**Kick-off: two-stage cryogenic refrigerator cold head**

Builders of cryopumps, small magnets and detectors already run our helium compressors. They need a cold head that cools a radiation shield and a colder panel through one vacuum port. We expect to make 300 a year. We are a precision machining and vacuum-brazing shop, and there will be no casting or moulding tools.

**Cooling:** at least 95 W at 80 K and 15 W at 20 K, both at once.

**Vessel**
- The cold end hangs down through a 120 mm port into 10⁻⁸ mbar.
- The flange is 190 mm across, with eight M8 bolts on 172 mm. The vessel's own seal needs a flat land from 125 to 160 mm diameter.
- The shield mounts 160 mm below the flange face, on a 112 mm face with eight M4 on 96 mm.
- The panel mounts at 364.2 ±0.5 mm, on a 56 mm face with six M4 on 45 mm.

**Room and mass:** at most 200 mm above the flange face and 420 mm long there, with hoses and cable off. At most 25 kg, so that one person can lift it.

**Compressor**
- Helium at 22 bar supply and 7 bar return, about 5 g/s.
- Size 8 self-sealing couplings, 1-20 UNEF.
- Its driver runs a two-phase stepping motor at 120 rpm, 60 V and 6 A per phase, over a five-core cable.

**Pressure:** 25 bar maximum, also when trapped cold gas warms up. Walls must not yield at 1.5 times that.

**Service:** one year of continuous running between services. The seals must be renewable while the cold end stays in the vessel.

**Surroundings:** 5 to 40 °C indoors. It is sold under RoHS, so lead is restricted.

## Design

**Where the cold comes from**

The compressor gives two steady pressures, so the head has to turn them into a cycle at 2 per second. A pulse tube would have no cold moving parts, but it usually needs more gas for the same cold, and I have only 5 g/s. I choose the Gifford-McMahon cycle: displacers carry their own regenerators up and down in a closed cylinder, and a valve fills and empties it.

With bores of 82 and 36 mm and a stroke of 25 mm, the first cold space sweeps π/4 × (82² − 36²) × 25 = 107 cm³ and the second 25 cm³. I expect about 19 and 7.5 bar at the head when it is cold. The ideal work is then 1.15 MPa × 107 cm³ × 2/s = 246 W, and 58 W for the second stage. I estimate that real filling leaves 155 and 33 W, and that losses take 40 and 12 W. That gives about 115 and 21 W against 95 and 15. Only a heater test can settle it.

**Holding pressure without leaking heat**

The mounting faces fix the cylinder's length. The first tube is 304L with a 1 mm wall. At proof pressure its hoop stress is 3.75 MPa × 41.5 / 1 = 156 MPa, against about 170 MPa yield for annealed 304L. It conducts at most about 2.7 W/mm × 261 mm² / 108 mm = 6.5 W from room temperature to 80 K. A 2 mm wall would roughly double that, so I keep 1 mm and thicken only the ends, to 1.75 mm, where they enter the brazing sockets. The second tube also has a 1 mm wall.

Both stations are oxygen-free copper for conduction. Brazing leaves copper soft, so the first station's floor is 18 mm thick and the second's 12. Flange, tubes and stations are brazed in one vacuum run, with a 0.05 mm gap all round in each socket. No rubber then lies between helium and vacuum. Bores are honed and mounting holes tapped after brazing.

**Moving the displacers**

Gas pressure could throw the displacers up and down, but they would strike their stops and the stroke would depend on the pressures. A crank fixes both ends. A 12.5 mm throw gives the 25 mm stroke and leaves 1.5 mm at each end.

The 12 mm rod has 113 mm² of area, and 1.5 MPa on it makes 170 N. I allow half a bar across the beds, which is 264 N on the 82 mm bore. With weight and seal friction I design for 500 N.

The motor can't stand upright: its can is 172 mm long, and on the 50 mm collar that makes 222 mm, over the limit of 200. It lies flat, and a Scotch yoke turns its rotation into the stroke. The yoke's slot is 22.06 mm high for a 22 mm ball bearing on the crank pin. At mid-stroke the force is 12.5 mm off centre, which cocks the yoke with 6.25 N m. An upper guide rod could take that and would still fit under 200 mm, but it would need a taller housing and could not be adjusted. Instead the yoke's ends are tongues running in two PEEK shoes at crank height, and the rod runs in bushings about 55 mm below. Each level bears 500 × 12.5 / 55.5 = 113 N. Slotted side screws reset the shoes from outside, over 1 mm of wear.

The roller's centre is 45 mm in front of the motor's face, too far to hang 500 N on the motor's own bearing. The crank therefore has two 6006 bearings in an aluminium carrier. The front one sees 500 × 30.5 / 13 = 1,170 N, and the motor gives only torque. I estimate a peak of 8.3 N m with friction and the valve. The bought NEMA 34 motor is rated at 10.5 N m at 120 rpm, a quarter more.

A motor outside the gas would need a rotating helium seal. I put it inside a sealed aluminium can, and only five pins of a glass-sealed receptacle pass the wall.

**One valve on the same axis**

The crank pin's tip also turns the valve, so its timing needs no gears. A hardened 440C rotor runs against a floating PEEK stator. Recess and windows each open the way for about 150 degrees, and both are shut in between.

Supply pressure holds the stator on the rotor. Over its full 36 mm, 1.5 MPa would press with 1,530 N. I step the back down to 29 mm and vent the room behind the middle step to the crankcase, which leaves 990 N before the gas in the face pushes back. The nose may wear by 2.5 mm.

The passages down to the cylinder are 8 mm. At 12 g/s while the valve is open, the gas runs at about 68 m/s at 22 bar, a velocity head of 0.08 bar. On the way out, at 7 bar, it is about 210 m/s and 0.25 bar. The stator's 6.8 mm side hole makes that about 290 m/s and 0.5 bar, which alone uses up all that my 7.5 bar at the head allows. It must be widened or the cooling worked out again.

**Two regenerators, no lead**

The first displacer holds 700 bronze screens. Bronze stores little heat near 20 K, where lead shot would be the usual choice, but RoHS restricts it. I use 435 g of 0.3 mm bismuth shot. It stores less than lead, and I estimate that this costs about 2 W.

Both shells are phenolic laminate, which conducts little heat along the stroke. A cross pin in a loose socket at the rod and a link with two crossed pins let each displacer find its own bore. The first stage has a PTFE ring over an O-ring. The second has two split PTFE rings over a steel expander, as PTFE shrinks far more than the steel bore.

**Making 300 a year**

Nearly everything we make can be cut from bar, tube and billet. The machine and furnace hours for 300 are still to be added up. The housing is milled from 6061, with rounded pocket corners, straight drilled passages and stepped bores with lead-ins for O-rings. It holds roughly 0.85 litre of metal; steel would add about 4.5 kg and break the 25 kg limit. Can, carrier, cover, guide and stubs are turned, then drilled. Yoke, rod and rotor are hardened and ground. The bracket between the couplings is laser cut and bent. The six small M3 screws in the top hold nothing.

Motor, bearings, couplings, relief valve, receptacle, screens, shot, O-rings and standard fasteners are bought.

**Order of assembly**

1. Braze, hone, tap and leak-test the cylinder.
2. Fill the displacers and close them with epoxy on the threads.
3. Fit the rod guide, yoke, shoes and rod in the housing.
4. Add carrier, crank and motor. Draw the leads through the can, screw it on, then solder and fit the receptacle.
5. Fit return stub, relief valve, rotor and cover, then supply stub, couplings and bracket.
6. Pin on the displacers, lower them into the cylinder and tighten four M10 screws.

**Check against the brief**

- **95 W and 15 W:** to be tested; estimated 115 and 21 W.
- **Port, flange and seal land:** met. The widest cold piece is 112 mm, the 190 mm flange has eight 8.5 mm holes on 172 mm, and the land is clear from 121 to 162 mm.
- **Mounting faces:** 160 and 364.2 mm nominal, set by shoulders in the sockets, with eight M4 on 96 mm and six on 45 mm. The ±0.5 mm is to be measured after brazing.
- **Height and length:** met, 175 mm and 382.5 mm from receptacle to dust cap.
- **Mass:** met, 22 kg.
- **Compressor connections:** met for couplings and driver supply. Whether 5 g/s of helium is enough is to be tested with the cooling.
- **25 bar with trapped gas:** open. The relief valve only starts to open at 25 bar, so the pressure goes higher while it vents the cylinder. It needs a lower setting, above the 22 bar supply, and then a test.
- **No yield at 37.5 bar:** met in the second tube, at 3.75 × 18.5 / 1 = 69 MPa; not shown in the first tube or at the can's flat end, to be tested elsewhere. The first tube is within a tenth of yield, so its thinnest wall after honing must be worked out. The can's end is the weak spot, so it is 17 mm thick. At 10 mm it would see 1.24 × 3.75 × 56² / 10² = 146 MPa as a freely supported plate, and the lead hole can more than double that, past the typical 275 MPa yield of 6061. The can's wall stiffens the edge and helps, but I can't count on that. At the hole's rim the O-ring's seat takes 1.5 mm, its broken edge 0.3 mm and the rounded inner edge 4 mm. That leaves 11.2 mm, and 2 × 1.24 × 3.75 × 56² / 11.2² = 233 MPa. Bar is guaranteed to only about 240 MPa, and the M3 holes beside the rim aren't counted. A thicker end must be drawn, and a proof test must still decide. The soft copper needs the same test.
- **Vacuum:** to be tested, by a leak test on every cylinder.
- **One year of running:** to be tested. I estimate 1.3 mm of stator wear in 10,000 hours.
- **Service in the vessel:** met for the rod seal and the second-stage rings; four screws free the drive with both displacers. The first-stage ring is shut in by the cap's epoxied thread. It must be stretched over the cap's head by 3%, which is to be tested, or come with a new displacer.
- **5 to 40 °C:** to be tested. The can has no vents, so the motor's heat leaves through metal and helium.
- **RoHS:** met in regenerators and solder; suppliers must still declare the bought parts and our metals.

I accept one awkward job. The can comes off only after five wires are unsoldered, because a plug inside would still be out of reach without losing the charge. Motor, crank bearings and new shoes need that; sliding seals and stator don't.

design.py (build123d, millimetres) builds the pieces and their assembly, and ends with product, the parts list, where each made piece names the folder of its shop programs. Its other words: bodies: what moves as one, the first standing still; joins: how the copies of a body hold; joints: a tree, each at 0 in the pose drawn; after: joints that move first; flexible: thin and springy; stops: copies that meet at the end of a range; loops: pins that close a linkage; springs: their two ends; order: each copy with the way it comes from, and how far; show: about six seconds of the product at work; stands: false if it is held, hung or bolted down; mounted: what a wall, door or bench holds; along: threaded on before the wire is fixed; yearly: how many are made in a year; spec: the ratings, loads, sizes and flows of such a product; harnesses: wires and cables with their ends, holds and runs, cut to length; fills: oil, gas, sand, potting or vacuum in a vessel, not drawn. Part 1 of 2:

FILE: design.py
"""Two-stage Gifford-McMahon cold head: a motor works the displacers by a Scotch yoke, and turns the helium valve."""
from math import atan2, cos, degrees, hypot, radians, sin, tan

from build123d import *


PITCH = {3: 0.5, 4: 0.7, 5: 0.8, 6: 1, 8: 1.25, 10: 1.5}
CORE = {3: 2.5, 4: 3.3, 5: 4.2, 6: 5, 8: 6.8, 10: 8.5}
CLEAR = {3: 3.4, 4: 4.5, 5: 5.5, 6: 6.6, 10: 11}
TAP_DEPTH = {3: 6, 4: 8.5, 5: 11.5, 6: 14.5, 8: 7.5, 10: 15}
SHORT_TAP, EDGE, LEAD_IN = 9.5, 0.5, 1
BREAK = 0.3  # milled edges and open holes that a hand meets are broken by so much
ROD_SEAL_LEAD, SEAL_LEAD, LEAD_TAPER, LEAD_R = 1.1, 1.3, 2 * tan(radians(20)), 0.3  # rounded lead-ins to ISO 3601-2, where the PTFE seals pass their O-rings
GLAND_W, GLAND_RADIAL, GLAND_SLIDING, GLAND_FACE = 2.7, 1.6, 1.7, 1.5  # grooves for O-rings of 2 mm cord

# Cylinder
FLANGE_Z, STATION_Z = 364.2, 204.2
FLANGE_D, FLANGE_T, FLANGE_PCD, FLANGE_HOLE = 190, 10, 172, 8.5
COLLAR_D, COLLAR_H = 154, 50
RECESS_D, RECESS_H, MOAT_D, MOAT_H = 120, 12, 94, 20
BORE_1, BORE_2 = 82, 36
TUBE_1_D, TUBE_1_END, TUBE_2_D, TUBE_2_END = 84, 85.5, 38, 38.5
STATION_1_D, SLEEVE_1_D, STATION_1_H, STATION_1_PCD = 112, 96, 56, 96
STATION_2_D, SLEEVE_2_D, STATION_2_H, STATION_2_PCD = 56, 47.5, 62, 45
STATION_T, STATION_TAP, SENSOR_R, SENSOR_ANGLE = 12, 6, 38, 0
STATION_FLOOR, FUNNEL_D, FUNNEL_H = 18, 43, 6  # brazed copper is soft; the funnel closes the second seals on their way in
BRAZE, FLANGE_SEAT, SEAT_1, SEAT_12, SEAT_2 = 0.1, 36, 36, 10, 44  # play and shoulders of the tubes' sockets
MAIN_GLAND_D, MAIN_GLAND_H = 88.4, 1.9
TUBE_1_L, TUBE_2_L = FLANGE_Z + FLANGE_SEAT - STATION_Z - SEAT_1, STATION_Z + SEAT_12 - SEAT_2

# Housing, measured from the point where the motor's axis crosses the cylinder's
HALF_X, HALF = 47.5, 62.5
AXIS_Z = FLANGE_Z + COLLAR_H + HALF
SLOPE_DROP, FOOT_D, FOOT_H = 21, 151, 21
TRAY_L, TRAY_W, TRAY_Z = 113, 48, 46
TRAY_SCREWS = [(x, y) for x in (-18.5, 18.5) for y in (-20, 20)] + [(0, -49.5), (0, 49.5)]
TRAY_SINK_D, TRAY_SINK = 6.5, 3.5
BOLTS = [(x, y) for x in (-26.5, 26.5) for y in (-46, 46)]
BOLT_SINK_D, BOLT_Z = 21, 43.5
SPARE_X, SPARE_Z = -40.5, 52  # a short blind M8 in each side, left empty
CASE_X, CASE_W, CASE_TOP, CASE_FLOOR, CASE_R = 7.5, 68, 32, -34.5, 10  # crankcase
PLUG_BORE = HALF + CASE_FLOOR + 1
BREATHER_W, BREATHER_H, BREATHER_R = 6, 3, 48  # lets helium into the motor can
VALVE_BORE, STEP_X, SHOULDER_D, SHOULDER_X = 62, 29.5, 50, 9.5  # the bore steps down beyond the gas hole, so no O-ring rubs over an edge
GAS_X, GAS_D = 35.5, 8  # passage from the valve to the warm space
RETURN_AT = (-44, 23)
RETURN_END = (-1, -14, 32)  # slanted passage from the crankcase
SPOT_D, SPOT_H = 10, 3.5  # spot face square to that passage, inside the stub's O-ring
RELIEF_Z, RELIEF_THREAD, RELIEF_PITCH, RELIEF_CORE, RELIEF_TAP = -52.5, 9.73, 0.907, 8.8, 9  # G1/8
RELIEF_GLAND_D, RELIEF_GLAND_H = 13.6, 1.15
PLATE_L, PLATE_H, PLATE_Z = 41, 20, -41

# Motor and can
CAN_D, CAN_L, CAN_R, CAN_FLANGE_D, CAN_FLANGE_T, CAN_FLATS = 120, 172, 10, 144, 12, 124
CAN_SCREWS = [(a * u, b * v) for u, v in ((55.5, 36.5), (36.5, 55.5)) for a in (-1, 1) for b in (-1, 1)]
CAN_BORE, CAN_END, CAN_GLAND_D = 112, 17, 120  # the flat end is weakest at the rim of the lead hole
SOCKET_D, SOCKET_L, SOCKET_FLANGE_D, SOCKET_T, SOCKET_PCD, SOCKET_GLAND_D, SOCKET_PINS = 20, 12, 40, 3, 32, 25, 9
MOTOR_X, MOTOR_W, MOTOR_D, MOTOR_L, MOTOR_EAR, MOTOR_PILOT, PILOT_H, SHAFT_D, SHAFT_L = -45, 86, 110, 150, 10, 73, 2.5, 14, 37  # NEMA 34
MOTOR_SCREWS = [(y, z) for y in (-34.8, 34.8) for z in (-34.8, 34.8)]  # NEMA 34
KEY_W, KEY_L, KEY_SEAT, KEYWAY, KEY_X = 5, 22, 4, 9.3, -23  # DIN 6885
CARRIER_D, CARRIER_T, CARRIER_NOSE_D, CARRIER_LIP_D, CARRIER_LIP = 111, 6, 63, 49, 2  # holds the crank's bearings and centres the motor
CARRIER_SINK = HALF_X + MOTOR_X + CARRIER_T

# Wiring, in the gap between the motor's back and the can's floor
BACK_X, FLOOR_X = MOTOR_X - MOTOR_L, CAN_END - CAN_L - HALF_X
GROMMET_D, GROMMET_H, GROMMET_X = 10, 1, BACK_X + 10  # the motor's four leads leave its top side here
P_CLIP_AT, EARTH_AT = (36, 0), (0, 36)  # two M4 in the motor's end shield, the second on a bare spot
P_CLIP_BORE, P_CLIP_W, P_CLIP_T, P_CLIP_REACH = 5, 9, 0.5, 8  # it grips the sleeved bundle of 5.2
SERRATED_T, LUG_T, EARTH_WASHER = 0.5, 0.8, 0.8  # the earth wire's ring lug lies between a serrated and a plain washer
SOCKET_BORE, SOCKET_KEY = 16, 2  # a key in the receptacle's shell lets the cable's plug in one way only
CONTACT_D, SOLDER_TAIL, SHRINK_D, SHRINK_L = 1.6, 5, 2.2, 8  # size 16 contacts; a sleeve is shrunk over each cup and its wire
BELL_R = 4  # the leads are drawn over this radius into the can's hole

# Crank, yoke and rod
THROW, END_GAP = 12.5, 1.5
CRANK_D, CRANK_L, CRANK_X, WEB_T = 37, 34, -7, 4
MAIN_BORE, MAIN_D, MAIN_W = 30, 55, 13  # two 6006 take the yoke's force, and the motor gives only torque
MAIN_X = CRANK_X - WEB_T - 2 * MAIN_W
PIN_D, PIN_L, PIN_SHOULDER, ROLLER_D, ROLLER_W, CLIP_D, CLIP_T = 8, 20.5, 10.6, 22, 7, 6, 0.7  # 608 bearing and DIN 6799 clip
WAY_Y, WAY_W, TONGUE_Y = 29, 9, 23.5  # the yoke's ends are tongues that slide in two shoes
SHOE_L, SHOE_W, SHOE_BACK, SHOE_CHEEK = 32, 14, 4.5, 5  # with the rod's bushings, 55 below, the shoes keep the yoke from cocking
YOKE_W, YOKE_T, TONGUE_T, YOKE_TOP, YOKE_FOOT, YOKE_CORNER = 2 * WAY_Y - 0.06, 12, WAY_W - 0.1, 18, -20, 2
BOSS_W, BOSS_END, BOSS_R = 14, -27, 5  # the rod's thread ends blind in this boss, under the roller's track
SLOT_L, SLOT_H, SLOT_R = 49, 22.06, 6
SIDE_HEAD_D, SIDE_SLOT = 12, 1.5
SIDE_HEAD_L, SIDE_TIP_D, SIDE_TIP_L, TAKE_UP = 8, 4, 3.5, 1  # the side screws carry the shoes, set their play and take up their wear
SIDE_L = HALF - WAY_Y - SHOE_BACK + SIDE_TIP_L
ROD_D, ROD_PIN, STUD_D, STUD_PITCH, STUD_L, STUD_TAP, STUD_HOLE = 12, 5, 8, 1, 10, 11.5, 13
ROD_FLATS, ROD_FLAT_L = 10, 12  # the stud is tightened to 10 N m, so that the rod's shoulder takes the bending
GUIDE_T, SPIGOT_H, PLUG_D, PLUG_L, GUIDE_PCD, GUIDE_SINK_D, GUIDE_SINK = 20, 10, 30, 22, 60, 10, 8
BUSH_D, BUSH_L, ROD_SEAL_D, ROD_SEAL_L, ROD_GLAND_D, ROD_GLAND = 22, 10, 14, 3.3, 18, 3.5
CIRCLIP_D, CIRCLIP_T, CIRCLIP_GROOVE, CIRCLIP_LIP = 23, 1, 1.1, 1.5  # DIN 472
CRANK_CLIP_D, CRANK_CLIP_T, CARRIER_CLIP_D, CARRIER_CLIP_T = 28.6, 1.5, 58, 2  # DIN 471 and DIN 472

# Valve: angles count from the crank pin, the way the motor turns
BEARING_D, BEARING_OD, BEARING_W = 35, 55, 10  # 6907
ROTOR_D, ROTOR_X, FACE_X, FACE_D, WEAR = 39, 8, 23, 35, 2.5  # the stator's nose may wear away
TIP_D, DRIVE_D, DRIVE_L, DRIVE_SLOT_W, DRIVE_SLOT_H = 7, 9, 7.5, 9.3, 6.5  # sleeve on the crank pin's tip, and its slot in the rotor
PORT_R, PORT_D, INLET_D, KIDNEY_W, KIDNEY_H, KIDNEY_ARC, WINDOW_D, LEAD_ANGLE = 11, 7, 8, 6, 5, 81, 5.8, 35
SUPPLY_ANGLE = LEAD_ANGLE - 75  # a way stays open for 150 degrees
WINDOW_ANGLES = [SUPPLY_ANGLE + 180 + k * KIDNEY_ARC / 2 for k in (-1, 0, 1)]
STATOR_D, WAIST_D, PISTON_D = 36, 35, 29  # three sealed steps; the supply presses on the last only
WAIST_Z, PISTON_Z, STATOR_L, OUTLET_Z, PORT_L = 9, 25.5, 36, 13.5, 17.5
WAIST_X, RAMP, PISTON_X, BLEED_D, BLEED_R, BLEED_W = 40, 1.5, 50.2, 3, 21.5, 2  # the room behind the waist is open to the crankcase
DOWEL_D, DOWEL_L, DOWEL_R, DOWEL_SINK_D = 4, 20, 10.4, 9  # a cross pin in a slot times the stator and keeps it in the cover
SPRING_D, SPRING_WIRE, SPRING_L, SPRING_FREE, SPRING_Z, STATOR_FLOAT = 17, 2.5, 28, 37, 21, 1  # 170 N
COVER_D, COVER_T, COVER_PCD, COVER_ANGLE, COVER_WASHER, BOSS_H = 86, 10.5, 72, 20, 1.6, 29.5
SPIGOT_L, MOUTH_D, MOUTH_Z = HALF_X - SHOULDER_X - BEARING_W - 0.2, 48, FACE_X + 0.5 - HALF_X

# Gas connections
STUB_D, STUB_T, STUB_PCD, STUB_ANGLE, RETURN_ANGLE = 36, 5, 26, 30, 60
NECK_D, NECK_L, CUP_D, CUP_Z, STUB_L = 14, 25, 27, 30, 39
STUB_BORE, STUB_GLAND_D = 10, 17
TAIL_D, NOSE_D, UNEF = 22.23, 25.4, 1.27  # size 8 self-sealing coupling: 7/8-20 and 1-20 UNEF
HEX_T, NOSE_L, DISC_D, DISC_T, NUT_T, DUST_D, DUST_L, DUST_END = 5, 27.5, 40, 1.5, 6.5, 29, 14, 2.5
BRACKET_W, BRACKET_T, BRACKET_HOLE, BRACKET_SPAN = 38, 1.5, 26, hypot(*RETURN_AT)

# Displacers, at half stroke
HUB_D, HUB_H, HUB_BORE, HUB_SOCKET = 24, 12, 14, 12.3  # loose on the rod, so that the displacer finds its own bore
ROD_PIN_L, PIN_CLIP_D, PIN_CLIP_T, HUB_RECESS = 22, 22.9, 1.2, 35  # a circlip to DIN 471 covers both ends of the rod's pin
SHELL_1_D, NOSE_1_D, NOSE_1_L, BED_1_D, FLOOR_1, PLENUM_1_D, PLENUM_1 = 81.5, 80.6, 26, 68, 24, 56, 8
SHELL_2_D, NOSE_2_D, NOSE_2_L, BED_2_D, FLOOR_2, PLENUM_2_D, PLENUM_2 = 35.6, 35, 30, 28, 29, 22, 6
HEAD_1, LAND_1_D, THREAD_1, PITCH_1, SCREW_1, VENT_1_PCD, VENT_1, OUTLET_1 = 5, 73.9, 72, 1.5, 12, 44, 6, 5
HEAD_2, THREAD_2, PITCH_2, SCREW_2, VENT_2_PCD, VENT_2, OUTLET_2 = 28, 30, 1, 11, 21, 4, 3
SEAL_W, SEAL_T, LAND, SPLIT, SIEVE_T, CAP_PLENUM = 3.8, 1.5, 4, 0.6, 3, 2
FELT_T = 2  # squeezed from 3: keeps the shot tight when cold
RING_W, RING_T, RING_Z = 1.6, 3, -22.7  # the second seals stay in their deep groove even when they have sprung open
EXPANDER_T, EXPANDER_W, EXPANDER_ARC = 0.5, 2 * RING_W, 355
EXPANDER_R = BORE_2 / 2 - RING_T - EXPANDER_T
LINK_D, LINK_BORE, LINK_SOCKET, LINK_GAP, LINK_PIN, LINK_END = 12, 12.5, 14, 2, 4, 6
LINK_SPAN = LINK_SOCKET + LINK_GAP
TOP_1 = FLANGE_Z + COLLAR_H - GUIDE_T - END_GAP - THROW
FOOT_1, FOOT_2 = STATION_Z + STATION_FLOOR + END_GAP + THROW, STATION_T + END_GAP + THROW
TOP_2 = FOOT_1 - LINK_SOCKET - LINK_GAP
SHELL_1_L, SHELL_2_L = TOP_1 - HEAD_1 - LAND - FOOT_1, TOP_2 - HEAD_2 - FOOT_2
BED_1_L, BED_2_L = SHELL_1_L - SCREW_1 - FLOOR_1 - 2 * SIEVE_T, SHELL_2_L - SCREW_2 - FLOOR_2 - 2 * (SIEVE_T + FELT_T)
ROD_L = AXIS_Z + BOSS_END - (TOP_1 + HUB_H - HUB_BORE)
ROD_PIN_Z = HUB_BORE - HUB_H / 2

# Half sections of the turned pieces: (diameter, z) or (diameter, z, chamfer), up the outside and down the inside.
FLANGE = [(RECESS_D, 0, EDGE), (FLANGE_D, 0, EDGE), (FLANGE_D, FLANGE_T, EDGE), (COLLAR_D, FLANGE_T), (COLLAR_D, COLLAR_H, EDGE),
          (MAIN_GLAND_D, COLLAR_H), (MAIN_GLAND_D, COLLAR_H - MAIN_GLAND_H), (BORE_1, COLLAR_H - MAIN_GLAND_H, EDGE), (BORE_1, FLANGE_SEAT),
          (TUBE_1_END + BRAZE, FLANGE_SEAT), (TUBE_1_END + BRAZE, MOAT_H), (MOAT_D, MOAT_H), (MOAT_D, RECESS_H, EDGE), (RECESS_D, RECESS_H)]
TUBE_1_WAIST = [(TUBE_1_END, 30), (TUBE_1_D, 32), (TUBE_1_D, TUBE_1_L - 20), (TUBE_1_END, TUBE_1_L - 18)]
TUBE_2_WAIST = [(TUBE_2_END, 21), (TUBE_2_D, 22), (TUBE_2_D, TUBE_2_L - 14), (TUBE_2_END, TUBE_2_L - 13)]
TUBE_1 = [(BORE_1, 0), (TUBE_1_END, 0, 0.4), *TUBE_1_WAIST, (TUBE_1_END, TUBE_1_L, 0.4), (BORE_1, TUBE_1_L)]
TUBE_2 = [(BORE_2, 0), (TUBE_2_END, 0, 0.4), *TUBE_2_WAIST, (TUBE_2_END, TUBE_2_L, 0.4), (BORE_2, TUBE_2_L)]
STATION_1 = [(TUBE_2_END + BRAZE, 0, 1), (STATION_1_D, 0, EDGE), (STATION_1_D, STATION_T, EDGE), (SLEEVE_1_D, STATION_T),
             (SLEEVE_1_D, STATION_1_H, EDGE), (TUBE_1_END + BRAZE, STATION_1_H), (TUBE_1_END + BRAZE, SEAT_1), (BORE_1, SEAT_1),
             (BORE_1, STATION_FLOOR), (FUNNEL_D, STATION_FLOOR), (BORE_2, STATION_FLOOR - FUNNEL_H), (BORE_2, SEAT_12), (TUBE_2_END + BRAZE, SEAT_12)]
STATION_2 = [(0, 0), (STATION_2_D, 0, EDGE), (STATION_2_D, STATION_T, EDGE), (SLEEVE_2_D, STATION_T), (SLEEVE_2_D, STATION_2_H, EDGE),
             (TUBE_2_END + BRAZE, STATION_2_H), (TUBE_2_END + BRAZE, SEAT_2), (BORE_2, SEAT_2), (BORE_2, STATION_T), (0, STATION_T)]
CAN = [(CAN_BORE, 0, EDGE), (CAN_FLANGE_D, 0), (CAN_FLANGE_D, CAN_FLANGE_T), (CAN_D, CAN_FLANGE_T), (CAN_D, CAN_L),
       (SOCKET_GLAND_D, CAN_L), (SOCKET_GLAND_D, CAN_L - GLAND_FACE), (SOCKET_D, CAN_L - GLAND_FACE, BREAK), (SOCKET_D, CAN_L - CAN_END), (CAN_BORE, CAN_L - CAN_END)]
CARRIER_BACK, CARRIER_FLOOR = MAIN_X - MOTOR_X, MAIN_X - MOTOR_X + 2 * MAIN_W
CARRIER = [(MOTOR_PILOT + 0.05, 0, 0.3), (CARRIER_D - 0.1, 0, 0.3), (CARRIER_D - 0.1, CARRIER_T, EDGE), (CARRIER_NOSE_D, CARRIER_T),
           (CARRIER_NOSE_D, CARRIER_FLOOR + CARRIER_LIP, EDGE), (CARRIER_LIP_D, CARRIER_FLOOR + CARRIER_LIP), (CARRIER_LIP_D, CARRIER_FLOOR),
           (MAIN_D, CARRIER_FLOOR), (MAIN_D, PILOT_H, EDGE), (MOTOR_PILOT + 0.05, PILOT_H)]
CARRIER_GROOVE = (CARRIER_CLIP_D, CARRIER_BACK - CARRIER_CLIP_T - 0.15, CARRIER_BACK)
MAIN_SEAT = MAIN_BORE + 0.01
CRANK = [(SHAFT_D, -CRANK_L, EDGE), (MAIN_SEAT, -CRANK_L, EDGE), (MAIN_SEAT, -WEB_T), (CRANK_D, -WEB_T), (CRANK_D, 0), (SHAFT_D, 0)]
CRANK_GROOVE, CRANK_RELIEF = (CRANK_CLIP_D, MAIN_X - CRANK_X - CRANK_CLIP_T - 0.1, MAIN_X - CRANK_X), (MAIN_BORE - 0.6, -WEB_T - 1.5, -WEB_T)
ROLLER_Z, PIN_SEAT = -CRANK_X - ROLLER_W / 2, PIN_D + 0.006
CLIP_GROOVE = (CLIP_D, ROLLER_Z + ROLLER_W, ROLLER_Z + ROLLER_W + 0.8)
CRANK_PIN = [(0, 0), (PIN_SHOULDER, 0), (PIN_SHOULDER, ROLLER_Z), (PIN_SEAT, ROLLER_Z), (PIN_SEAT, CLIP_GROOVE[1]),
             (PIN_D - 0.1, CLIP_GROOVE[2]), (PIN_D - 0.1, PIN_L - DRIVE_L), (TIP_D, PIN_L - DRIVE_L), (TIP_D, PIN_L, EDGE), (0, PIN_L)]
ROD = [(0, 0), (ROD_D - 0.04, 0, EDGE), (ROD_D - 0.04, ROD_L, EDGE), (STUD_D, ROD_L), (STUD_D, ROD_L + STUD_L, 0.7), (0, ROD_L + STUD_L)]
ROD_RELIEF = (6.6, ROD_L, ROD_L + 1.5)
SIDE_SCREW = [(0, -SIDE_L), (SIDE_TIP_D, -SIDE_L, 0.3), (SIDE_TIP_D, SIDE_TIP_L - SIDE_L), (8, SIDE_TIP_L - SIDE_L, 0.9), (8, -SIDE_HEAD_L),
              (SIDE_HEAD_D - 0.1, -SIDE_HEAD_L, 0.3), (SIDE_HEAD_D - 0.1, 0, 0.3), (0, 0)]
SIDE_GLAND, SIDE_RELIEF = (SIDE_HEAD_D - 2 * GLAND_RADIAL, -6.2, -6.2 + GLAND_W), (6.2, -SIDE_HEAD_L - 2.5, -SIDE_HEAD_L)
GUIDE_ROOF = HUB_H - GUIDE_T
LOWER_BUSH, UPPER_BUSH = GUIDE_ROOF + CIRCLIP_LIP + CIRCLIP_GROOVE, PLUG_L - CIRCLIP_LIP - CIRCLIP_GROOVE - BUSH_L
ROD_GLAND_Z = LOWER_BUSH + BUSH_L
GUIDE = [(HUB_RECESS, -GUIDE_T), (BORE_1 - 0.6, -GUIDE_T, EDGE), (BORE_1 - 0.6, -SPIGOT_H - 1), (BORE_1 - 0.1, -SPIGOT_H), (BORE_1 - 0.1, 0),
         (PLUG_D - 0.04, 0), (PLUG_D - 0.04, PLUG_L, 1), (BUSH_D, PLUG_L, 0.3), (BUSH_D, UPPER_BUSH), (ROD_D + 0.5, UPPER_BUSH),
         (ROD_D + 0.5, ROD_GLAND_Z + ROD_GLAND), (ROD_GLAND_D, ROD_GLAND_Z + ROD_GLAND), (ROD_GLAND_D, ROD_GLAND_Z, EDGE), (BUSH_D, ROD_GLAND_Z),
         (BUSH_D, GUIDE_ROOF, 0.3), (HUB_RECESS, GUIDE_ROOF)]
GUIDE_GROOVES = [(CIRCLIP_D, z, z + CIRCLIP_GROOVE) for z in (LOWER_BUSH - CIRCLIP_GROOVE, UPPER_BUSH + BUSH_L)]
GUIDE_GLAND = (PLUG_D - 2 * GLAND_RADIAL, 11, 11 + GLAND_W)
BUSH = [(ROD_D + 0.03, 0), (BUSH_D - 0.04, 0, EDGE), (BUSH_D - 0.04, BUSH_L, EDGE), (ROD_D + 0.03, BUSH_L)]  # pushed in by hand, and kept by a circlip
DRIVE_SLEEVE = [(TIP_D - 0.06, 0), (DRIVE_D, 0), (DRIVE_D, DRIVE_L, 0.3), (TIP_D - 0.06, DRIVE_L)]  # shut in between the pin's shoulder and the slot's floor
ROTOR_L, HUB_L = FACE_X - ROTOR_X, SHOULDER_X + BEARING_W - ROTOR_X
ROTOR = [(0, 0), (BEARING_D + 0.01, 0, EDGE), (BEARING_D + 0.01, HUB_L), (ROTOR_D, HUB_L), (ROTOR_D, ROTOR_L), (0, ROTOR_L)]
ROTOR_RELIEF = (BEARING_D - 1.2, HUB_L - 2, HUB_L)
STATOR = [(INLET_D, 0), (FACE_D, 0), (FACE_D, WEAR), (STATOR_D - 0.1, WEAR), (STATOR_D - 0.1, WAIST_Z), (WAIST_D - 0.1, WAIST_Z), (WAIST_D - 0.1, PISTON_Z, 0.3),
          (PISTON_D - 0.1, PISTON_Z), (PISTON_D - 0.1, STATOR_L, EDGE), (SPRING_D + 1, STATOR_L), (SPRING_D + 1, SPRING_Z), (INLET_D, SPRING_Z)]
STATOR_GLANDS = [(d - 2 * GLAND_SLIDING, z, z + GLAND_W) for d, z in ((STATOR_D, 4.7), (WAIST_D, 21.2), (PISTON_D, 31.5))]
DOWEL_SLOT_L, DOWEL_SLOT_W, DOWEL_SLOT_Z = DOWEL_D + WEAR + STATOR_FLOAT + 0.4, DOWEL_D + 0.1, GAS_X - FACE_X + (WEAR - STATOR_FLOAT - 0.4) / 2
STATOR_STOP, SPRING_SEAT = FACE_X + STATOR_L + STATOR_FLOAT - HALF_X, FACE_X + SPRING_Z + SPRING_L - HALF_X
COVER = [(MOUTH_D, -SPIGOT_L), (BEARING_OD - 0.05, -SPIGOT_L, EDGE), (BEARING_OD - 0.05, STEP_X + 0.5 - HALF_X), (VALVE_BORE - 0.1, STEP_X + 0.5 - HALF_X, EDGE),
         (VALVE_BORE - 0.1, 0), (COVER_D, 0), (COVER_D, COVER_T, EDGE), (STUB_D, COVER_T), (STUB_D, BOSS_H), (STUB_BORE, BOSS_H), (STUB_BORE, SPRING_SEAT),
         (SPRING_D + 1, SPRING_SEAT), (SPRING_D + 1, STATOR_STOP), (PISTON_D, STATOR_STOP), (PISTON_D, PISTON_X + RAMP - HALF_X), (PISTON_D + 1, PISTON_X - HALF_X),
         (WAIST_D, PISTON_X - HALF_X), (WAIST_D, WAIST_X + RAMP - HALF_X), (STATOR_D, WAIST_X - HALF_X), (STATOR_D, MOUTH_Z + RAMP), (STATOR_D + 1, MOUTH_Z), (MOUTH_D, MOUTH_Z)]
COVER_GLANDS = [(d - 2 * GLAND_RADIAL, z, z + GLAND_W) for d, z in ((BEARING_OD, -23.5), (VALVE_BORE, -5.5))]
BLEED_GROOVE = (2 * BLEED_R + BLEED_D + 1, PISTON_X - BLEED_W - HALF_X, PISTON_X - HALF_X)
STUB = [(STUB_GLAND_D, 0), (STUB_D, 0, 0.3), (STUB_D, STUB_T), (NECK_D, STUB_T), (NECK_D, NECK_L), (CUP_D, CUP_Z), (CUP_D, STUB_L, 0.3),
        (TAIL_D, STUB_L), (TAIL_D, CUP_Z), (STUB_GLAND_D, CUP_Z), (STUB_GLAND_D, CUP_Z - GLAND_FACE), (STUB_BORE, CUP_Z - GLAND_FACE),
        (STUB_BORE, GLAND_FACE), (STUB_GLAND_D, GLAND_FACE)]
STUB_RELIEF = (TAIL_D + 0.4, CUP_Z, CUP_Z + 2)
CAP_1_L, CAP_2_L = HEAD_1 + LAND + SCREW_1, HEAD_2 + SCREW_2
CAP_1 = [(0, CAP_PLENUM - CAP_1_L), (PLENUM_1_D, CAP_PLENUM - CAP_1_L), (PLENUM_1_D, -CAP_1_L), (THREAD_1, -CAP_1_L, 1), (THREAD_1, -HEAD_1 - LAND),
         (LAND_1_D, -HEAD_1 - LAND), (LAND_1_D, -HEAD_1), (SHELL_1_D - 0.3, -HEAD_1), (SHELL_1_D - 0.3, 0, EDGE), (HUB_D, 0), (HUB_D, HUB_H, EDGE),
         (HUB_SOCKET, HUB_H, EDGE), (HUB_SOCKET, HUB_H - HUB_BORE - 1), (0, HUB_H - HUB_BORE - 1)]
CAP_2 = [(0, CAP_PLENUM - CAP_2_L), (BED_2_D - 2.5, CAP_PLENUM - CAP_2_L), (BED_2_D - 2.5, -CAP_2_L), (THREAD_2, -CAP_2_L, 0.6), (THREAD_2, -HEAD_2),
         (SHELL_2_D, -HEAD_2), (SHELL_2_D, 0, EDGE), (LINK_BORE, 0), (LINK_BORE, -LINK_SOCKET), (0, -LINK_SOCKET)]
CAP_1_RELIEF = (THREAD_1 - 2.2, -HEAD_1 - LAND - 3, -HEAD_1 - LAND)
CAP_2_RELIEF = (THREAD_2 - 1.5, -HEAD_2 - 2, -HEAD_2)
PIN_GROOVE = (PIN_CLIP_D, (HUB_H - PIN_CLIP_T - 0.1) / 2, (HUB_H + PIN_CLIP_T + 0.1) / 2)
RING_GROOVE = (2 * EXPANDER_R - 0.4, RING_Z - RING_W - 0.1, RING_Z + RING_W + 0.1)
SHELL_1 = [(0, 0), (LINK_BORE, 0), (LINK_BORE, -LINK_SOCKET), (HUB_D, -LINK_SOCKET, EDGE), (HUB_D, 0), (NOSE_1_D, 0, 1), (NOSE_1_D, NOSE_1_L),
           (SHELL_1_D, NOSE_1_L + 1), (SHELL_1_D, SHELL_1_L), (THREAD_1, SHELL_1_L), (THREAD_1, SHELL_1_L - SCREW_1 - 2), (BED_1_D, SHELL_1_L - SCREW_1 - 2),
           (BED_1_D, FLOOR_1), (PLENUM_1_D, FLOOR_1), (PLENUM_1_D, FLOOR_1 - PLENUM_1), (0, FLOOR_1 - PLENUM_1)]
SHELL_2 = [(0, 0), (NOSE_2_D, 0, 1), (NOSE_2_D, NOSE_2_L), (SHELL_2_D, NOSE_2_L + 1), (SHELL_2_D, SHELL_2_L), (THREAD_2, SHELL_2_L),
           (THREAD_2, SHELL_2_L - SCREW_2 - 2), (BED_2_D, SHELL_2_L - SCREW_2 - 2), (BED_2_D, FLOOR_2), (PLENUM_2_D, FLOOR_2),
           (PLENUM_2_D, FLOOR_2 - PLENUM_2), (0, FLOOR_2 - PLENUM_2)]
SHELL_1_RELIEF = (THREAD_1 + 0.4, SHELL_1_L - SCREW_1 - 2, SHELL_1_L - SCREW_1 + 1)
SHELL_2_RELIEF = (THREAD_2 + 0.4, SHELL_2_L - SCREW_2 - 2, SHELL_2_L - SCREW_2)
LINK = [(0, -LINK_END), (LINK_D, -LINK_END, EDGE), (LINK_D, LINK_SPAN + LINK_END, EDGE), (0, LINK_SPAN + LINK_END)]


def sleeve(bore, d, length):
    return [(bore, 0), (d, 0), (d, length), (bore, length)]


ROD_SEAL_BORE, SEAL_BORE = ROD_D - 0.04, BORE_1 - 2 * SEAL_T
ROD_SEAL = [(ROD_SEAL_BORE, 0), (ROD_SEAL_D, 0), (ROD_SEAL_D, ROD_SEAL_L - ROD_SEAL_LEAD), (ROD_SEAL_D - LEAD_TAPER * ROD_SEAL_LEAD, ROD_SEAL_L), (ROD_SEAL_BORE, ROD_SEAL_L)]
SEAL_1 = [(SEAL_BORE, 0), (BORE_1, 0), (BORE_1, SEAL_W), (SEAL_BORE + LEAD_TAPER * SEAL_LEAD, SEAL_W), (SEAL_BORE, SEAL_W - SEAL_LEAD)]
SEAL_2 = sleeve(BORE_2 - 2 * RING_T, BORE_2, RING_W)  # two rings with their splits opposite; the expander covers both from behind


def polar(r, angle, centre=(0, 0)):
    return centre[0] + r * cos(radians(angle)), centre[1] + r * sin(radians(angle))


def circle_of(count, pcd, start=0, centre=(0, 0)):
    return [polar(pcd / 2, start + 360 * k / count, centre) for k in range(count)]


FLANGE_HOLES, STATION_1_HOLES, STATION_2_HOLES = circle_of(8, FLANGE_PCD, 22.5), circle_of(8, STATION_1_PCD, 22.5), circle_of(6, STATION_2_PCD, 30)
GUIDE_SCREWS = [polar(GUIDE_PCD / 2, angle) for angle in (45, 135, 225, 300)]  # uneven, so the guide fits only with its gas hole in line
COVER_SCREWS, SOCKET_SCREWS, BREATHERS = circle_of(4, COVER_PCD, COVER_ANGLE), circle_of(4, SOCKET_PCD, 45), circle_of(2, 2 * BREATHER_R, 90)
STUB_SCREWS, RETURN_SCREWS = circle_of(3, STUB_PCD, STUB_ANGLE), circle_of(3, STUB_PCD, RETURN_ANGLE, RETURN_AT)
VENTS_1, VENTS_2 = circle_of(6, VENT_1_PCD), circle_of(4, VENT_2_PCD, 45)
SIDE_VIEW = [(-HALF_X, -HALF), (HALF_X, -HALF), (HALF_X, HALF - SLOPE_DROP), (-HALF_X, HALF)]
YOKE_SIDE = [(BOSS_W / 2, BOSS_END), (BOSS_W / 2, YOKE_FOOT), (YOKE_W / 2 - YOKE_CORNER, YOKE_FOOT), (YOKE_W / 2, YOKE_FOOT + YOKE_CORNER),
             (YOKE_W / 2, YOKE_TOP - YOKE_CORNER), (YOKE_W / 2 - YOKE_CORNER, YOKE_TOP)]
RETURN_WAY = Vector(RETURN_END) - Vector(HALF_X, *RETURN_AT)


def chamfered(outline):
    """The corners of a half section as (radius, z), with its chamfers cut."""
    points, corners = [Vector(p[0] / 2, p[1]) for p in outline], []
    for k, p in enumerate(points):
        sides = (points[k - 1], points[(k + 1) % len(points)])
        corners += [p + (q - p).normalized() * outline[k][2] for q in sides] if len(outline[k]) > 2 else [p]
    return [(p.X, p.Y) for p in corners]


def turned(outline, mode=Mode.ADD):
    revolve(Face(Wire.make_polygon([(r, 0, z) for r, z in chamfered(outline)])), Axis.Z, mode=mode)


def grooved(*grooves, open_to=200):
    for d, low, high in grooves:
        turned([(d, low), (open_to, low), (open_to, high), (d, high)], Mode.SUBTRACT)


def tapped(m, depth=None):
    """Blind threads at the present locations, drilled two pitches deeper."""
    depth = depth or TAP_DEPTH[m]
    CounterBoreHole(CORE[m] / 2, m / 2, depth, depth + 2 * PITCH[m])


def led_in(d, depth):
    """A bore with a lead-in for an O-ring."""
    CounterSinkHole(d / 2, d / 2 + LEAD_IN * tan(radians(30)), depth, 60)


def drilled(d, start, way, depth):
    add(Solid.make_cylinder(d / 2, depth, Plane(origin=start, z_dir=way)), mode=Mode.SUBTRACT)


def cross_hole(d, z, angle=0):
    drilled(d, (*polar(-50, angle), z), (*polar(1, angle), 0), 100)


def plain(outline):
    with BuildPart() as piece:
        turned(outline)
    return piece.part


def seal_ring(outline):
    """Both edges of its lead-in are rounded."""
    with BuildPart() as seal:
        turned(outline)
        fillet(seal.faces().filter_by(GeomType.CONE).edges().filter_by(GeomType.CIRCLE), LEAD_R)
    return seal.part


UP = (Align.CENTER, Align.CENTER, Align.MIN)
DOWN = (Align.CENTER, Align.CENTER, Align.MAX)
FLIP = Rot(180, 0, 0)


def make_flange():
    with BuildPart() as flange:
        turned(FLANGE)
        with Locations(FLANGE_HOLES):
            Hole(FLANGE_HOLE / 2)
        chamfer(flange.edges(Select.LAST).filter_by(GeomType.CIRCLE), BREAK)
        with Locations(Plane.XY.offset(COLLAR_H)), Locations(BOLTS):
            tapped(10)
    return flange.part


def make_first_tube():
    return plain(TUBE_1)


def make_second_tube():
    return plain(TUBE_2)


def make_first_station():
    with BuildPart() as station:
        turned(STATION_1)
        with Locations([Pos(p) * FLIP for p in STATION_1_HOLES]):
            tapped(4, STATION_TAP)
        with Locations(Pos(polar(SENSOR_R, SENSOR_ANGLE)) * FLIP):
            tapped(3, STATION_TAP)
    return station.part


def make_second_station():
    with BuildPart() as station:
        turned(STATION_2)
        with Locations([Pos(p) * FLIP for p in STATION_2_HOLES]):
            tapped(4, STATION_TAP)
    return station.part


def make_housing():
    """Its outer edges are broken as it is milled."""
    motor_face = Plane((-HALF_X, 0, 0), x_dir=(0, -1, 0), z_dir=(-1, 0, 0))
    valve_face = Plane.YZ.offset(HALF_X)
    with BuildPart() as housing:
        with BuildSketch(Plane.XZ):
            Polygon(*SIDE_VIEW, align=None)
        extrude(amount=HALF, both=True)
        with BuildSketch(Plane.XY.offset(-HALF)):  # the lower corners are cut back to stand on the collar
            Circle(FOOT_D)
            Circle(FOOT_D / 2, mode=Mode.SUBTRACT)
        extrude(amount=FOOT_H, mode=Mode.SUBTRACT)

        # Top
        with BuildSketch(Plane.XY.offset(TRAY_Z)):
            SlotOverall(TRAY_L, TRAY_W, rotation=90)
        extrude(amount=HALF, mode=Mode.SUBTRACT)
        with Locations(Plane.XY.offset(BOLT_Z)), Locations(BOLTS):
            CounterBoreHole(CLEAR[10] / 2, BOLT_SINK_D / 2, 0, 2 * HALF)
        with Locations(Plane.XY.offset(TRAY_Z - TRAY_SINK)), Locations(TRAY_SCREWS):
            Cylinder(TRAY_SINK_D / 2, TRAY_SINK, align=UP, mode=Mode.SUBTRACT)
            tapped(3)

        # Motor face
        with BuildSketch(motor_face), Locations((0, (CASE_TOP + CASE_FLOOR) / 2)):
            RectangleRounded(CASE_W, CASE_TOP - CASE_FLOOR, CASE_R)
        extrude(amount=-HALF_X - CASE_X, mode=Mode.SUBTRACT)
        with BuildSketch(motor_face):
            SlotCenterToCenter(2 * BREATHER_R, BREATHER_W, rotation=90)
        extrude(amount=-CARRIER_SINK - BREATHER_H, mode=Mode.SUBTRACT)
        with BuildSketch(motor_face):
            Circle(CAN_GLAND_D / 2)
            Circle(CAN_GLAND_D / 2 - GLAND_W, mode=Mode.SUBTRACT)
        extrude(amount=-GLAND_FACE, mode=Mode.SUBTRACT)
        with Locations(motor_face):
            Hole(CARRIER_D / 2, CARRIER_SINK)
            with Locations(CAN_SCREWS):
                tapped(6, SHORT_TAP)
        with Locations(motor_face.offset(-CARRIER_SINK)), Locations(MOTOR_SCREWS):
            tapped(5)

        # Valve face
        with Locations(valve_face):
            Hole(SHOULDER_D / 2, HALF_X - CASE_X)
            led_in(VALVE_BORE, HALF_X - STEP_X)
            with Locations(COVER_SCREWS):
                tapped(6)
            with Locations(RETURN_SCREWS):
                tapped(4)
            with Locations((0, RELIEF_Z)):
                Hole(RELIEF_GLAND_D / 2, RELIEF_GLAND_H)
                CounterBoreHole(RELIEF_CORE / 2, RELIEF_THREAD / 2, RELIEF_TAP, HALF_X - GAS_X)
        with Locations(Plane.YZ.offset(STEP_X)):
            led_in(BEARING_OD, STEP_X - SHOULDER_X)
        drilled(GAS_D, RETURN_END, -RETURN_WAY, RETURN_WAY.length + GAS_D)
        drilled(SPOT_D, Vector(HALF_X, *RETURN_AT) + RETURN_WAY.normalized() * SPOT_H, -RETURN_WAY, SPOT_D)

        # Underside
        with Locations(Pos(0, 0, -HALF) * FLIP):
            led_in(PLUG_D, PLUG_BORE)
        with Locations([Pos(*p, -HALF) * FLIP for p in GUIDE_SCREWS]):
            tapped(5, SHORT_TAP)
        drilled(GAS_D, (GAS_X, 0, -HALF), (0, 0, 1), HALF - PORT_R)

        # Sides
        for side in (-1, 1):
            with Locations(Plane((0, side * HALF, 0), z_dir=(0, side, 0))):
                led_in(SIDE_HEAD_D, SIDE_HEAD_L + TAKE_UP)
                Hole(4, HALF - CASE_W / 2 + 1)
            with Locations(Plane((SPARE_X, side * HALF, SPARE_Z), z_dir=(0, side, 0))):
                tapped(8)
    return housing.part


def make_motor_can():
    with BuildPart() as can:
        turned(CAN)
        fillet(can.edges().group_by(Axis.Z)[-1].sort_by(SortBy.RADIUS)[-1], CAN_R)
        fillet(can.edges().filter_by_position(Axis.Z, CAN_L - CAN_END, CAN_L - CAN_END).sort_by(SortBy.RADIUS)[0], BELL_R)
        Box(CAN_FLATS, CAN_FLATS, CAN_L, align=UP, mode=Mode.INTERSECT)
        chamfer([edge for face in can.faces().filter_by(Plane.XY).sort_by(Axis.Z)[:2] for edge in face.outer_wire().edges()], BREAK)
        with Locations(CAN_SCREWS):
            Hole(CLEAR[6] / 2)
        with Locations(Plane.XY.offset(CAN_L)), Locations(SOCKET_SCREWS):
            tapped(3)
    return can.part


def make_bearing_carrier():
    with BuildPart() as carrier:
        turned(CARRIER)
        grooved(CARRIER_GROOVE, open_to=0)
        with Locations(MOTOR_SCREWS + BREATHERS):
            Hole(CLEAR[5] / 2)
    return carrier.part


def make_crank():
    with BuildPart() as pin:
        turned(CRANK_PIN)
        grooved(CLIP_GROOVE)
    with BuildPart() as crank:
        turned(CRANK)
        grooved(CRANK_GROOVE, CRANK_RELIEF)
        with Locations((-KEYWAY / 2, 0)):
            Box(KEYWAY, KEY_W, CRANK_L, align=DOWN, mode=Mode.SUBTRACT)
        with Locations((THROW, 0)):
            add(pin.part)
    return crank.part

def make_yoke():
    with BuildPart() as yoke:
        with BuildSketch() as outline:
            Polygon(*YOKE_SIDE, *[(-x, y) for x, y in YOKE_SIDE[::-1]], align=None)
            fillet(outline.vertices().sort_by_distance((0, YOKE_FOOT))[:2], BOSS_R)
            RectangleRounded(SLOT_L, SLOT_H, SLOT_R, mode=Mode.SUBTRACT)
        extrude(amount=YOKE_T / 2, both=True)
        with BuildSketch(Plane.XZ), GridLocations(2 * TONGUE_Y + YOKE_T, TONGUE_T + YOKE_T, 2, 2):  # steps beside the tongues
            Rectangle(YOKE_T, YOKE_T)
        extrude(amount=YOKE_W, both=True, mode=Mode.SUBTRACT)
        with Locations(Plane.XZ.offset(-BOSS_END)):
            CounterBoreHole((STUD_D - STUD_PITCH) / 2, STUD_D / 2, STUD_TAP, STUD_HOLE)
    return yoke.part


def make_guide_shoe():
    with BuildPart() as shoe:
        with Locations((0, 0, SHOE_BACK)):
            Box(SHOE_L, SHOE_W, SHOE_BACK + SHOE_CHEEK, align=DOWN)
        Box(SHOE_L, WAY_W, SHOE_CHEEK, align=DOWN, mode=Mode.SUBTRACT)
        Hole((SIDE_TIP_D + 0.1) / 2)
    return shoe.part


def make_rod():
    with BuildPart() as rod:
        turned(ROD)
        grooved(ROD_RELIEF)
        with GridLocations(0, ROD_FLATS + ROD_D, 1, 2):
            Box(ROD_D, ROD_D, ROD_FLAT_L, align=UP, mode=Mode.SUBTRACT)
        cross_hole(ROD_PIN + 0.03, ROD_PIN_Z)
    return rod.part


def make_side_screw():
    with BuildPart() as screw:
        turned(SIDE_SCREW)
        grooved(SIDE_GLAND, SIDE_RELIEF)
        Box(SIDE_HEAD_D, SIDE_SLOT, SIDE_SLOT, align=DOWN, mode=Mode.SUBTRACT)
    return screw.part


def make_rod_guide():
    with BuildPart() as guide:
        turned(GUIDE)
        grooved(GUIDE_GLAND)
        grooved(*GUIDE_GROOVES, open_to=0)
        with Locations([Pos(*p, -GUIDE_T) * FLIP for p in GUIDE_SCREWS]):
            CounterBoreHole(CLEAR[5] / 2, GUIDE_SINK_D / 2, GUIDE_SINK)
        with Locations((GAS_X, 0)):
            Hole(GAS_D / 2)
    return guide.part


def make_bushing():
    return plain(BUSH)


def make_rod_seal():
    return seal_ring(ROD_SEAL)


def make_drive_sleeve():
    return plain(DRIVE_SLEEVE)


def make_valve_rotor():
    with BuildPart() as rotor:
        turned(ROTOR)
        grooved(ROTOR_RELIEF)
        fillet(rotor.edges().filter_by(GeomType.CIRCLE).sort_by(SortBy.RADIUS)[:2], EDGE)
        with BuildSketch(Plane.XY.offset(ROTOR_L)):
            with PolarLocations(0, 2, SUPPLY_ANGLE - KIDNEY_ARC / 2):
                SlotArc(Edge.make_circle(PORT_R, Plane.XY, 0, KIDNEY_ARC), KIDNEY_W)
            with Locations(polar(PORT_R / 2, SUPPLY_ANGLE)):
                Rectangle(PORT_R, KIDNEY_W, rotation=SUPPLY_ANGLE)
            Circle(INLET_D / 2)
        extrude(amount=-KIDNEY_H, mode=Mode.SUBTRACT)
        with BuildSketch(), Locations((THROW + DRIVE_D / 2 - 1, 0)):
            SlotCenterToCenter(DRIVE_D, DRIVE_SLOT_W)
        extrude(amount=DRIVE_SLOT_H, mode=Mode.SUBTRACT)
        fillet(rotor.edges().filter_by_position(Axis.Z, DRIVE_SLOT_H, DRIVE_SLOT_H).filter_by(lambda e: (e @ 0.5).X < BEARING_D / 2 - 1), EDGE)
        fillet(rotor.edges().filter_by_position(Axis.Z, ROTOR_L - KIDNEY_H, ROTOR_L - KIDNEY_H), EDGE)
        with Locations([polar(PORT_R, angle) for angle in WINDOW_ANGLES]):
            Hole(WINDOW_D / 2)
    return rotor.part


def make_valve_stator():
    with BuildPart() as stator:
        turned(STATOR)
        grooved(*STATOR_GLANDS)
        with Locations((0, -PORT_R)):
            add(plain([(0, 0), (PORT_D, 0), (PORT_D, PORT_L), (0, PORT_L + 0.3 * PORT_D)]), mode=Mode.SUBTRACT)
        drilled(PORT_D - 0.2, (0, -PORT_R, OUTLET_Z), (0, -1, 0), STATOR_D / 2)
        with BuildSketch(Plane.XZ.offset(-DOWEL_R)), Locations((0, DOWEL_SLOT_Z)):
            SlotOverall(DOWEL_SLOT_L, DOWEL_SLOT_W, rotation=90)
        extrude(amount=-STATOR_D / 2, mode=Mode.SUBTRACT)
    return stator.part


def make_valve_spring():
    return plain(sleeve(SPRING_D - 2 * SPRING_WIRE, SPRING_D, SPRING_L))


def make_valve_cover():
    with BuildPart() as cover:
        turned(COVER)
        grooved(*COVER_GLANDS)
        grooved(BLEED_GROOVE, open_to=0)
        with Locations(COVER_SCREWS):
            Hole(CLEAR[6] / 2)
        with Locations(RETURN_AT):  # scallop round the return stub
            Hole(STUB_D / 2 + 0.3)
        with Locations(Plane.XY.offset(BOSS_H)), Locations(STUB_SCREWS):
            tapped(4)
        drilled(GAS_D, (0, 0, GAS_X - HALF_X), (0, -1, 0), VALVE_BORE)
        drilled(BLEED_D, (BLEED_R, 0, MOUTH_Z), (0, 0, 1), BLEED_GROOVE[1] - MOUTH_Z)
        with Locations(Plane((0, VALVE_BORE / 2, GAS_X - HALF_X), z_dir=(0, 1, 0))):  # countersunk, for pliers to grip the pin
            CounterSinkHole((DOWEL_D + 0.03) / 2, DOWEL_SINK_D / 2, DOWEL_L, 90)
    return cover.part


def make_gas_stub():
    with BuildPart() as stub:
        turned(STUB)
        grooved(STUB_RELIEF, open_to=0)
        with Locations(STUB_SCREWS):
            Hole(CLEAR[4] / 2, STUB_T + 1)
    return stub.part


def make_bracket():
    web, t = BRACKET_SPAN / 2, BRACKET_T
    with BuildPart() as bracket:
        with BuildSketch(Plane.XZ) as section:
            Polygon((-web, 0), (web - t / 2, 0), (web - t / 2, -BOSS_H), (3 * web, -BOSS_H), (3 * web, t - BOSS_H), (web + t / 2, t - BOSS_H), (web + t / 2, t), (-web, t), align=None)
            for x, z, r in ((web - t / 2, 0, t), (web + t / 2, t, 2 * t), (web - t / 2, -BOSS_H, 2 * t), (web + t / 2, t - BOSS_H, t)):
                fillet(section.vertices().sort_by_distance((x, z))[0], r)
        extrude(amount=BRACKET_W, both=True)
        with BuildSketch(), Locations((web, 0)):
            SlotCenterToCenter(BRACKET_SPAN, BRACKET_W)
            with GridLocations(BRACKET_SPAN, 0, 2, 1):
                Circle(BRACKET_HOLE / 2, mode=Mode.SUBTRACT)
        extrude(amount=2 * BOSS_H, both=True, mode=Mode.INTERSECT)
    return bracket.part


def make_first_cap():
    with BuildPart() as cap:
        turned(CAP_1)
        grooved(CAP_1_RELIEF, PIN_GROOVE)
        with Locations(VENTS_1):
            Hole(VENT_1 / 2)
        cross_hole(ROD_PIN + 0.03, HUB_H / 2)
    return cap.part


def make_first_shell():
    with BuildPart() as shell:
        turned(SHELL_1)
        grooved(SHELL_1_RELIEF, open_to=0)
        for angle in (0, 60, 120):
            cross_hole(OUTLET_1, FLOOR_1 - PLENUM_1 / 2, angle)
        cross_hole(LINK_PIN, -LINK_SOCKET / 2, 90)
    return shell.part


def make_first_seal():
    return seal_ring(SEAL_1)


def make_link():
    with BuildPart() as link:
        turned(LINK)
        cross_hole(LINK_PIN + 0.1, 0)
        cross_hole(LINK_PIN + 0.1, LINK_SPAN, 90)
    return link.part


def make_second_cap():
    with BuildPart() as cap:
        turned(CAP_2)
        grooved(CAP_2_RELIEF, RING_GROOVE)
        with Locations(VENTS_2):
            Hole(VENT_2 / 2)
        cross_hole(LINK_PIN, -LINK_SOCKET / 2)
    return cap.part


def make_second_shell():
    with BuildPart() as shell:
        turned(SHELL_2)
        grooved(SHELL_2_RELIEF, open_to=0)
        for angle in (0, 90):
            cross_hole(OUTLET_2, FLOOR_2 - PLENUM_2 / 2, angle)
    return shell.part


def make_second_seal():
    with BuildPart() as seal:
        turned(SEAL_2)
        with Locations((-BORE_2 / 2, 0)):
            Box(BORE_2 / 2, SPLIT, RING_W, align=UP, mode=Mode.SUBTRACT)
    return seal.part


def make_expander():
    with BuildPart() as expander:
        with BuildSketch(Plane.XZ), Locations((EXPANDER_R, 0)):
            Rectangle(EXPANDER_T, EXPANDER_W, align=Align.MIN)
        revolve(axis=Axis.Z, revolution_arc=EXPANDER_ARC)
    return expander.part


# Bought parts
def hexagon(flats, low, high, mode=Mode.ADD):
    corners = [(*p, low) for p in circle_of(6, flats / cos(radians(30)))]
    extrude(Face(Wire.make_polygon(corners)), high - low, (0, 0, 1), mode=mode)


def make_screw(m, length):
    """ISO 4762."""
    head, key = {3: (5.5, 2.5), 4: (7, 3), 5: (8.5, 4), 6: (10, 5), 10: (16, 8)}[m]
    with BuildPart() as screw:
        turned([(0, -length), (m, -length, min(0.6, 0.12 * m)), (m, 0), (head, 0), (head, m, m / 10), (0, m)])
        hexagon(key, 0.45 * m, m, Mode.SUBTRACT)
    return screw.part


def make_dowel(d, length):
    return plain([(0, 0), (d, 0, d / 10), (d, length, d / 10), (0, length)])


def make_grooved_pin(d, length):
    return plain([(0, 0), (d, 0, d / 10), (d, length / 2), (d + 0.08, length, 0.2), (0, length)])


def make_ring(bore, d, length):
    return plain(sleeve(bore, d, length))


def make_outer_ring(bore, d, width):
    return plain([(bore, 0), (d, 0, 0.3), (d, width, 0.3), (bore, width)])


def make_sieve(bore):
    return plain([(0, 0), (bore - 0.1, 0, EDGE), (bore - 0.1, SIEVE_T, EDGE), (0, SIEVE_T)])


def make_o_ring(bore, cord):
    return Torus((bore + cord) / 2, cord / 2)


def make_clip():
    with BuildPart() as clip:
        turned(sleeve(CLIP_D, 12, CLIP_T))
        with Locations((6, 0)):
            Box(12, 5.2, CLIP_T, align=UP, mode=Mode.SUBTRACT)
    return clip.part


def make_circlip(root, t, width):
    """Its width runs outward from the groove's root on a shaft, and is negative in a bore."""
    with BuildPart() as circlip:
        with BuildSketch():
            Circle(root / 2 + max(width, 0))
            Circle(root / 2 + min(width, 0), mode=Mode.SUBTRACT)
            Polygon((0, 0), polar(root, -20), polar(root, 20), align=None, mode=Mode.SUBTRACT)
            with Locations([polar(root / 2 + 0.7 * width, angle) for angle in (-22, 22)]):  # lugs for the pliers
                Circle(0.6 * abs(width))
                Circle(0.3 * abs(width), mode=Mode.SUBTRACT)
        extrude(amount=t / 2, both=True)
    return circlip.part


def make_key():
    with BuildPart() as key:
        with BuildSketch(Plane.YZ):
            SlotOverall(KEY_L, KEY_W, rotation=90)
        extrude(amount=-KEY_W)
    return key.part


def make_motor():
    with BuildPart() as motor:
        Box(MOTOR_W, MOTOR_W, MOTOR_L, align=DOWN)
        Cylinder(MOTOR_D / 2, MOTOR_L, align=DOWN, mode=Mode.INTERSECT)
        Cylinder(MOTOR_PILOT / 2, 2, align=UP)
        with Locations([Pos(*p, -MOTOR_EAR) * FLIP for p in MOTOR_SCREWS]):
            CounterBoreHole(CLEAR[5] / 2, 7, 0, MOTOR_L)
        Hole(SHAFT_D / 2 + 0.02, MOTOR_L - 10)
        with Locations(Plane((0, MOTOR_W / 2, GROMMET_X - MOTOR_X), z_dir=(0, 1, 0))):
            Cylinder(GROMMET_D / 2, GROMMET_H, align=UP)
        with Locations([Pos(*p, -MOTOR_L) * FLIP for p in (P_CLIP_AT, EARTH_AT)]):
            tapped(4)
    return motor.part
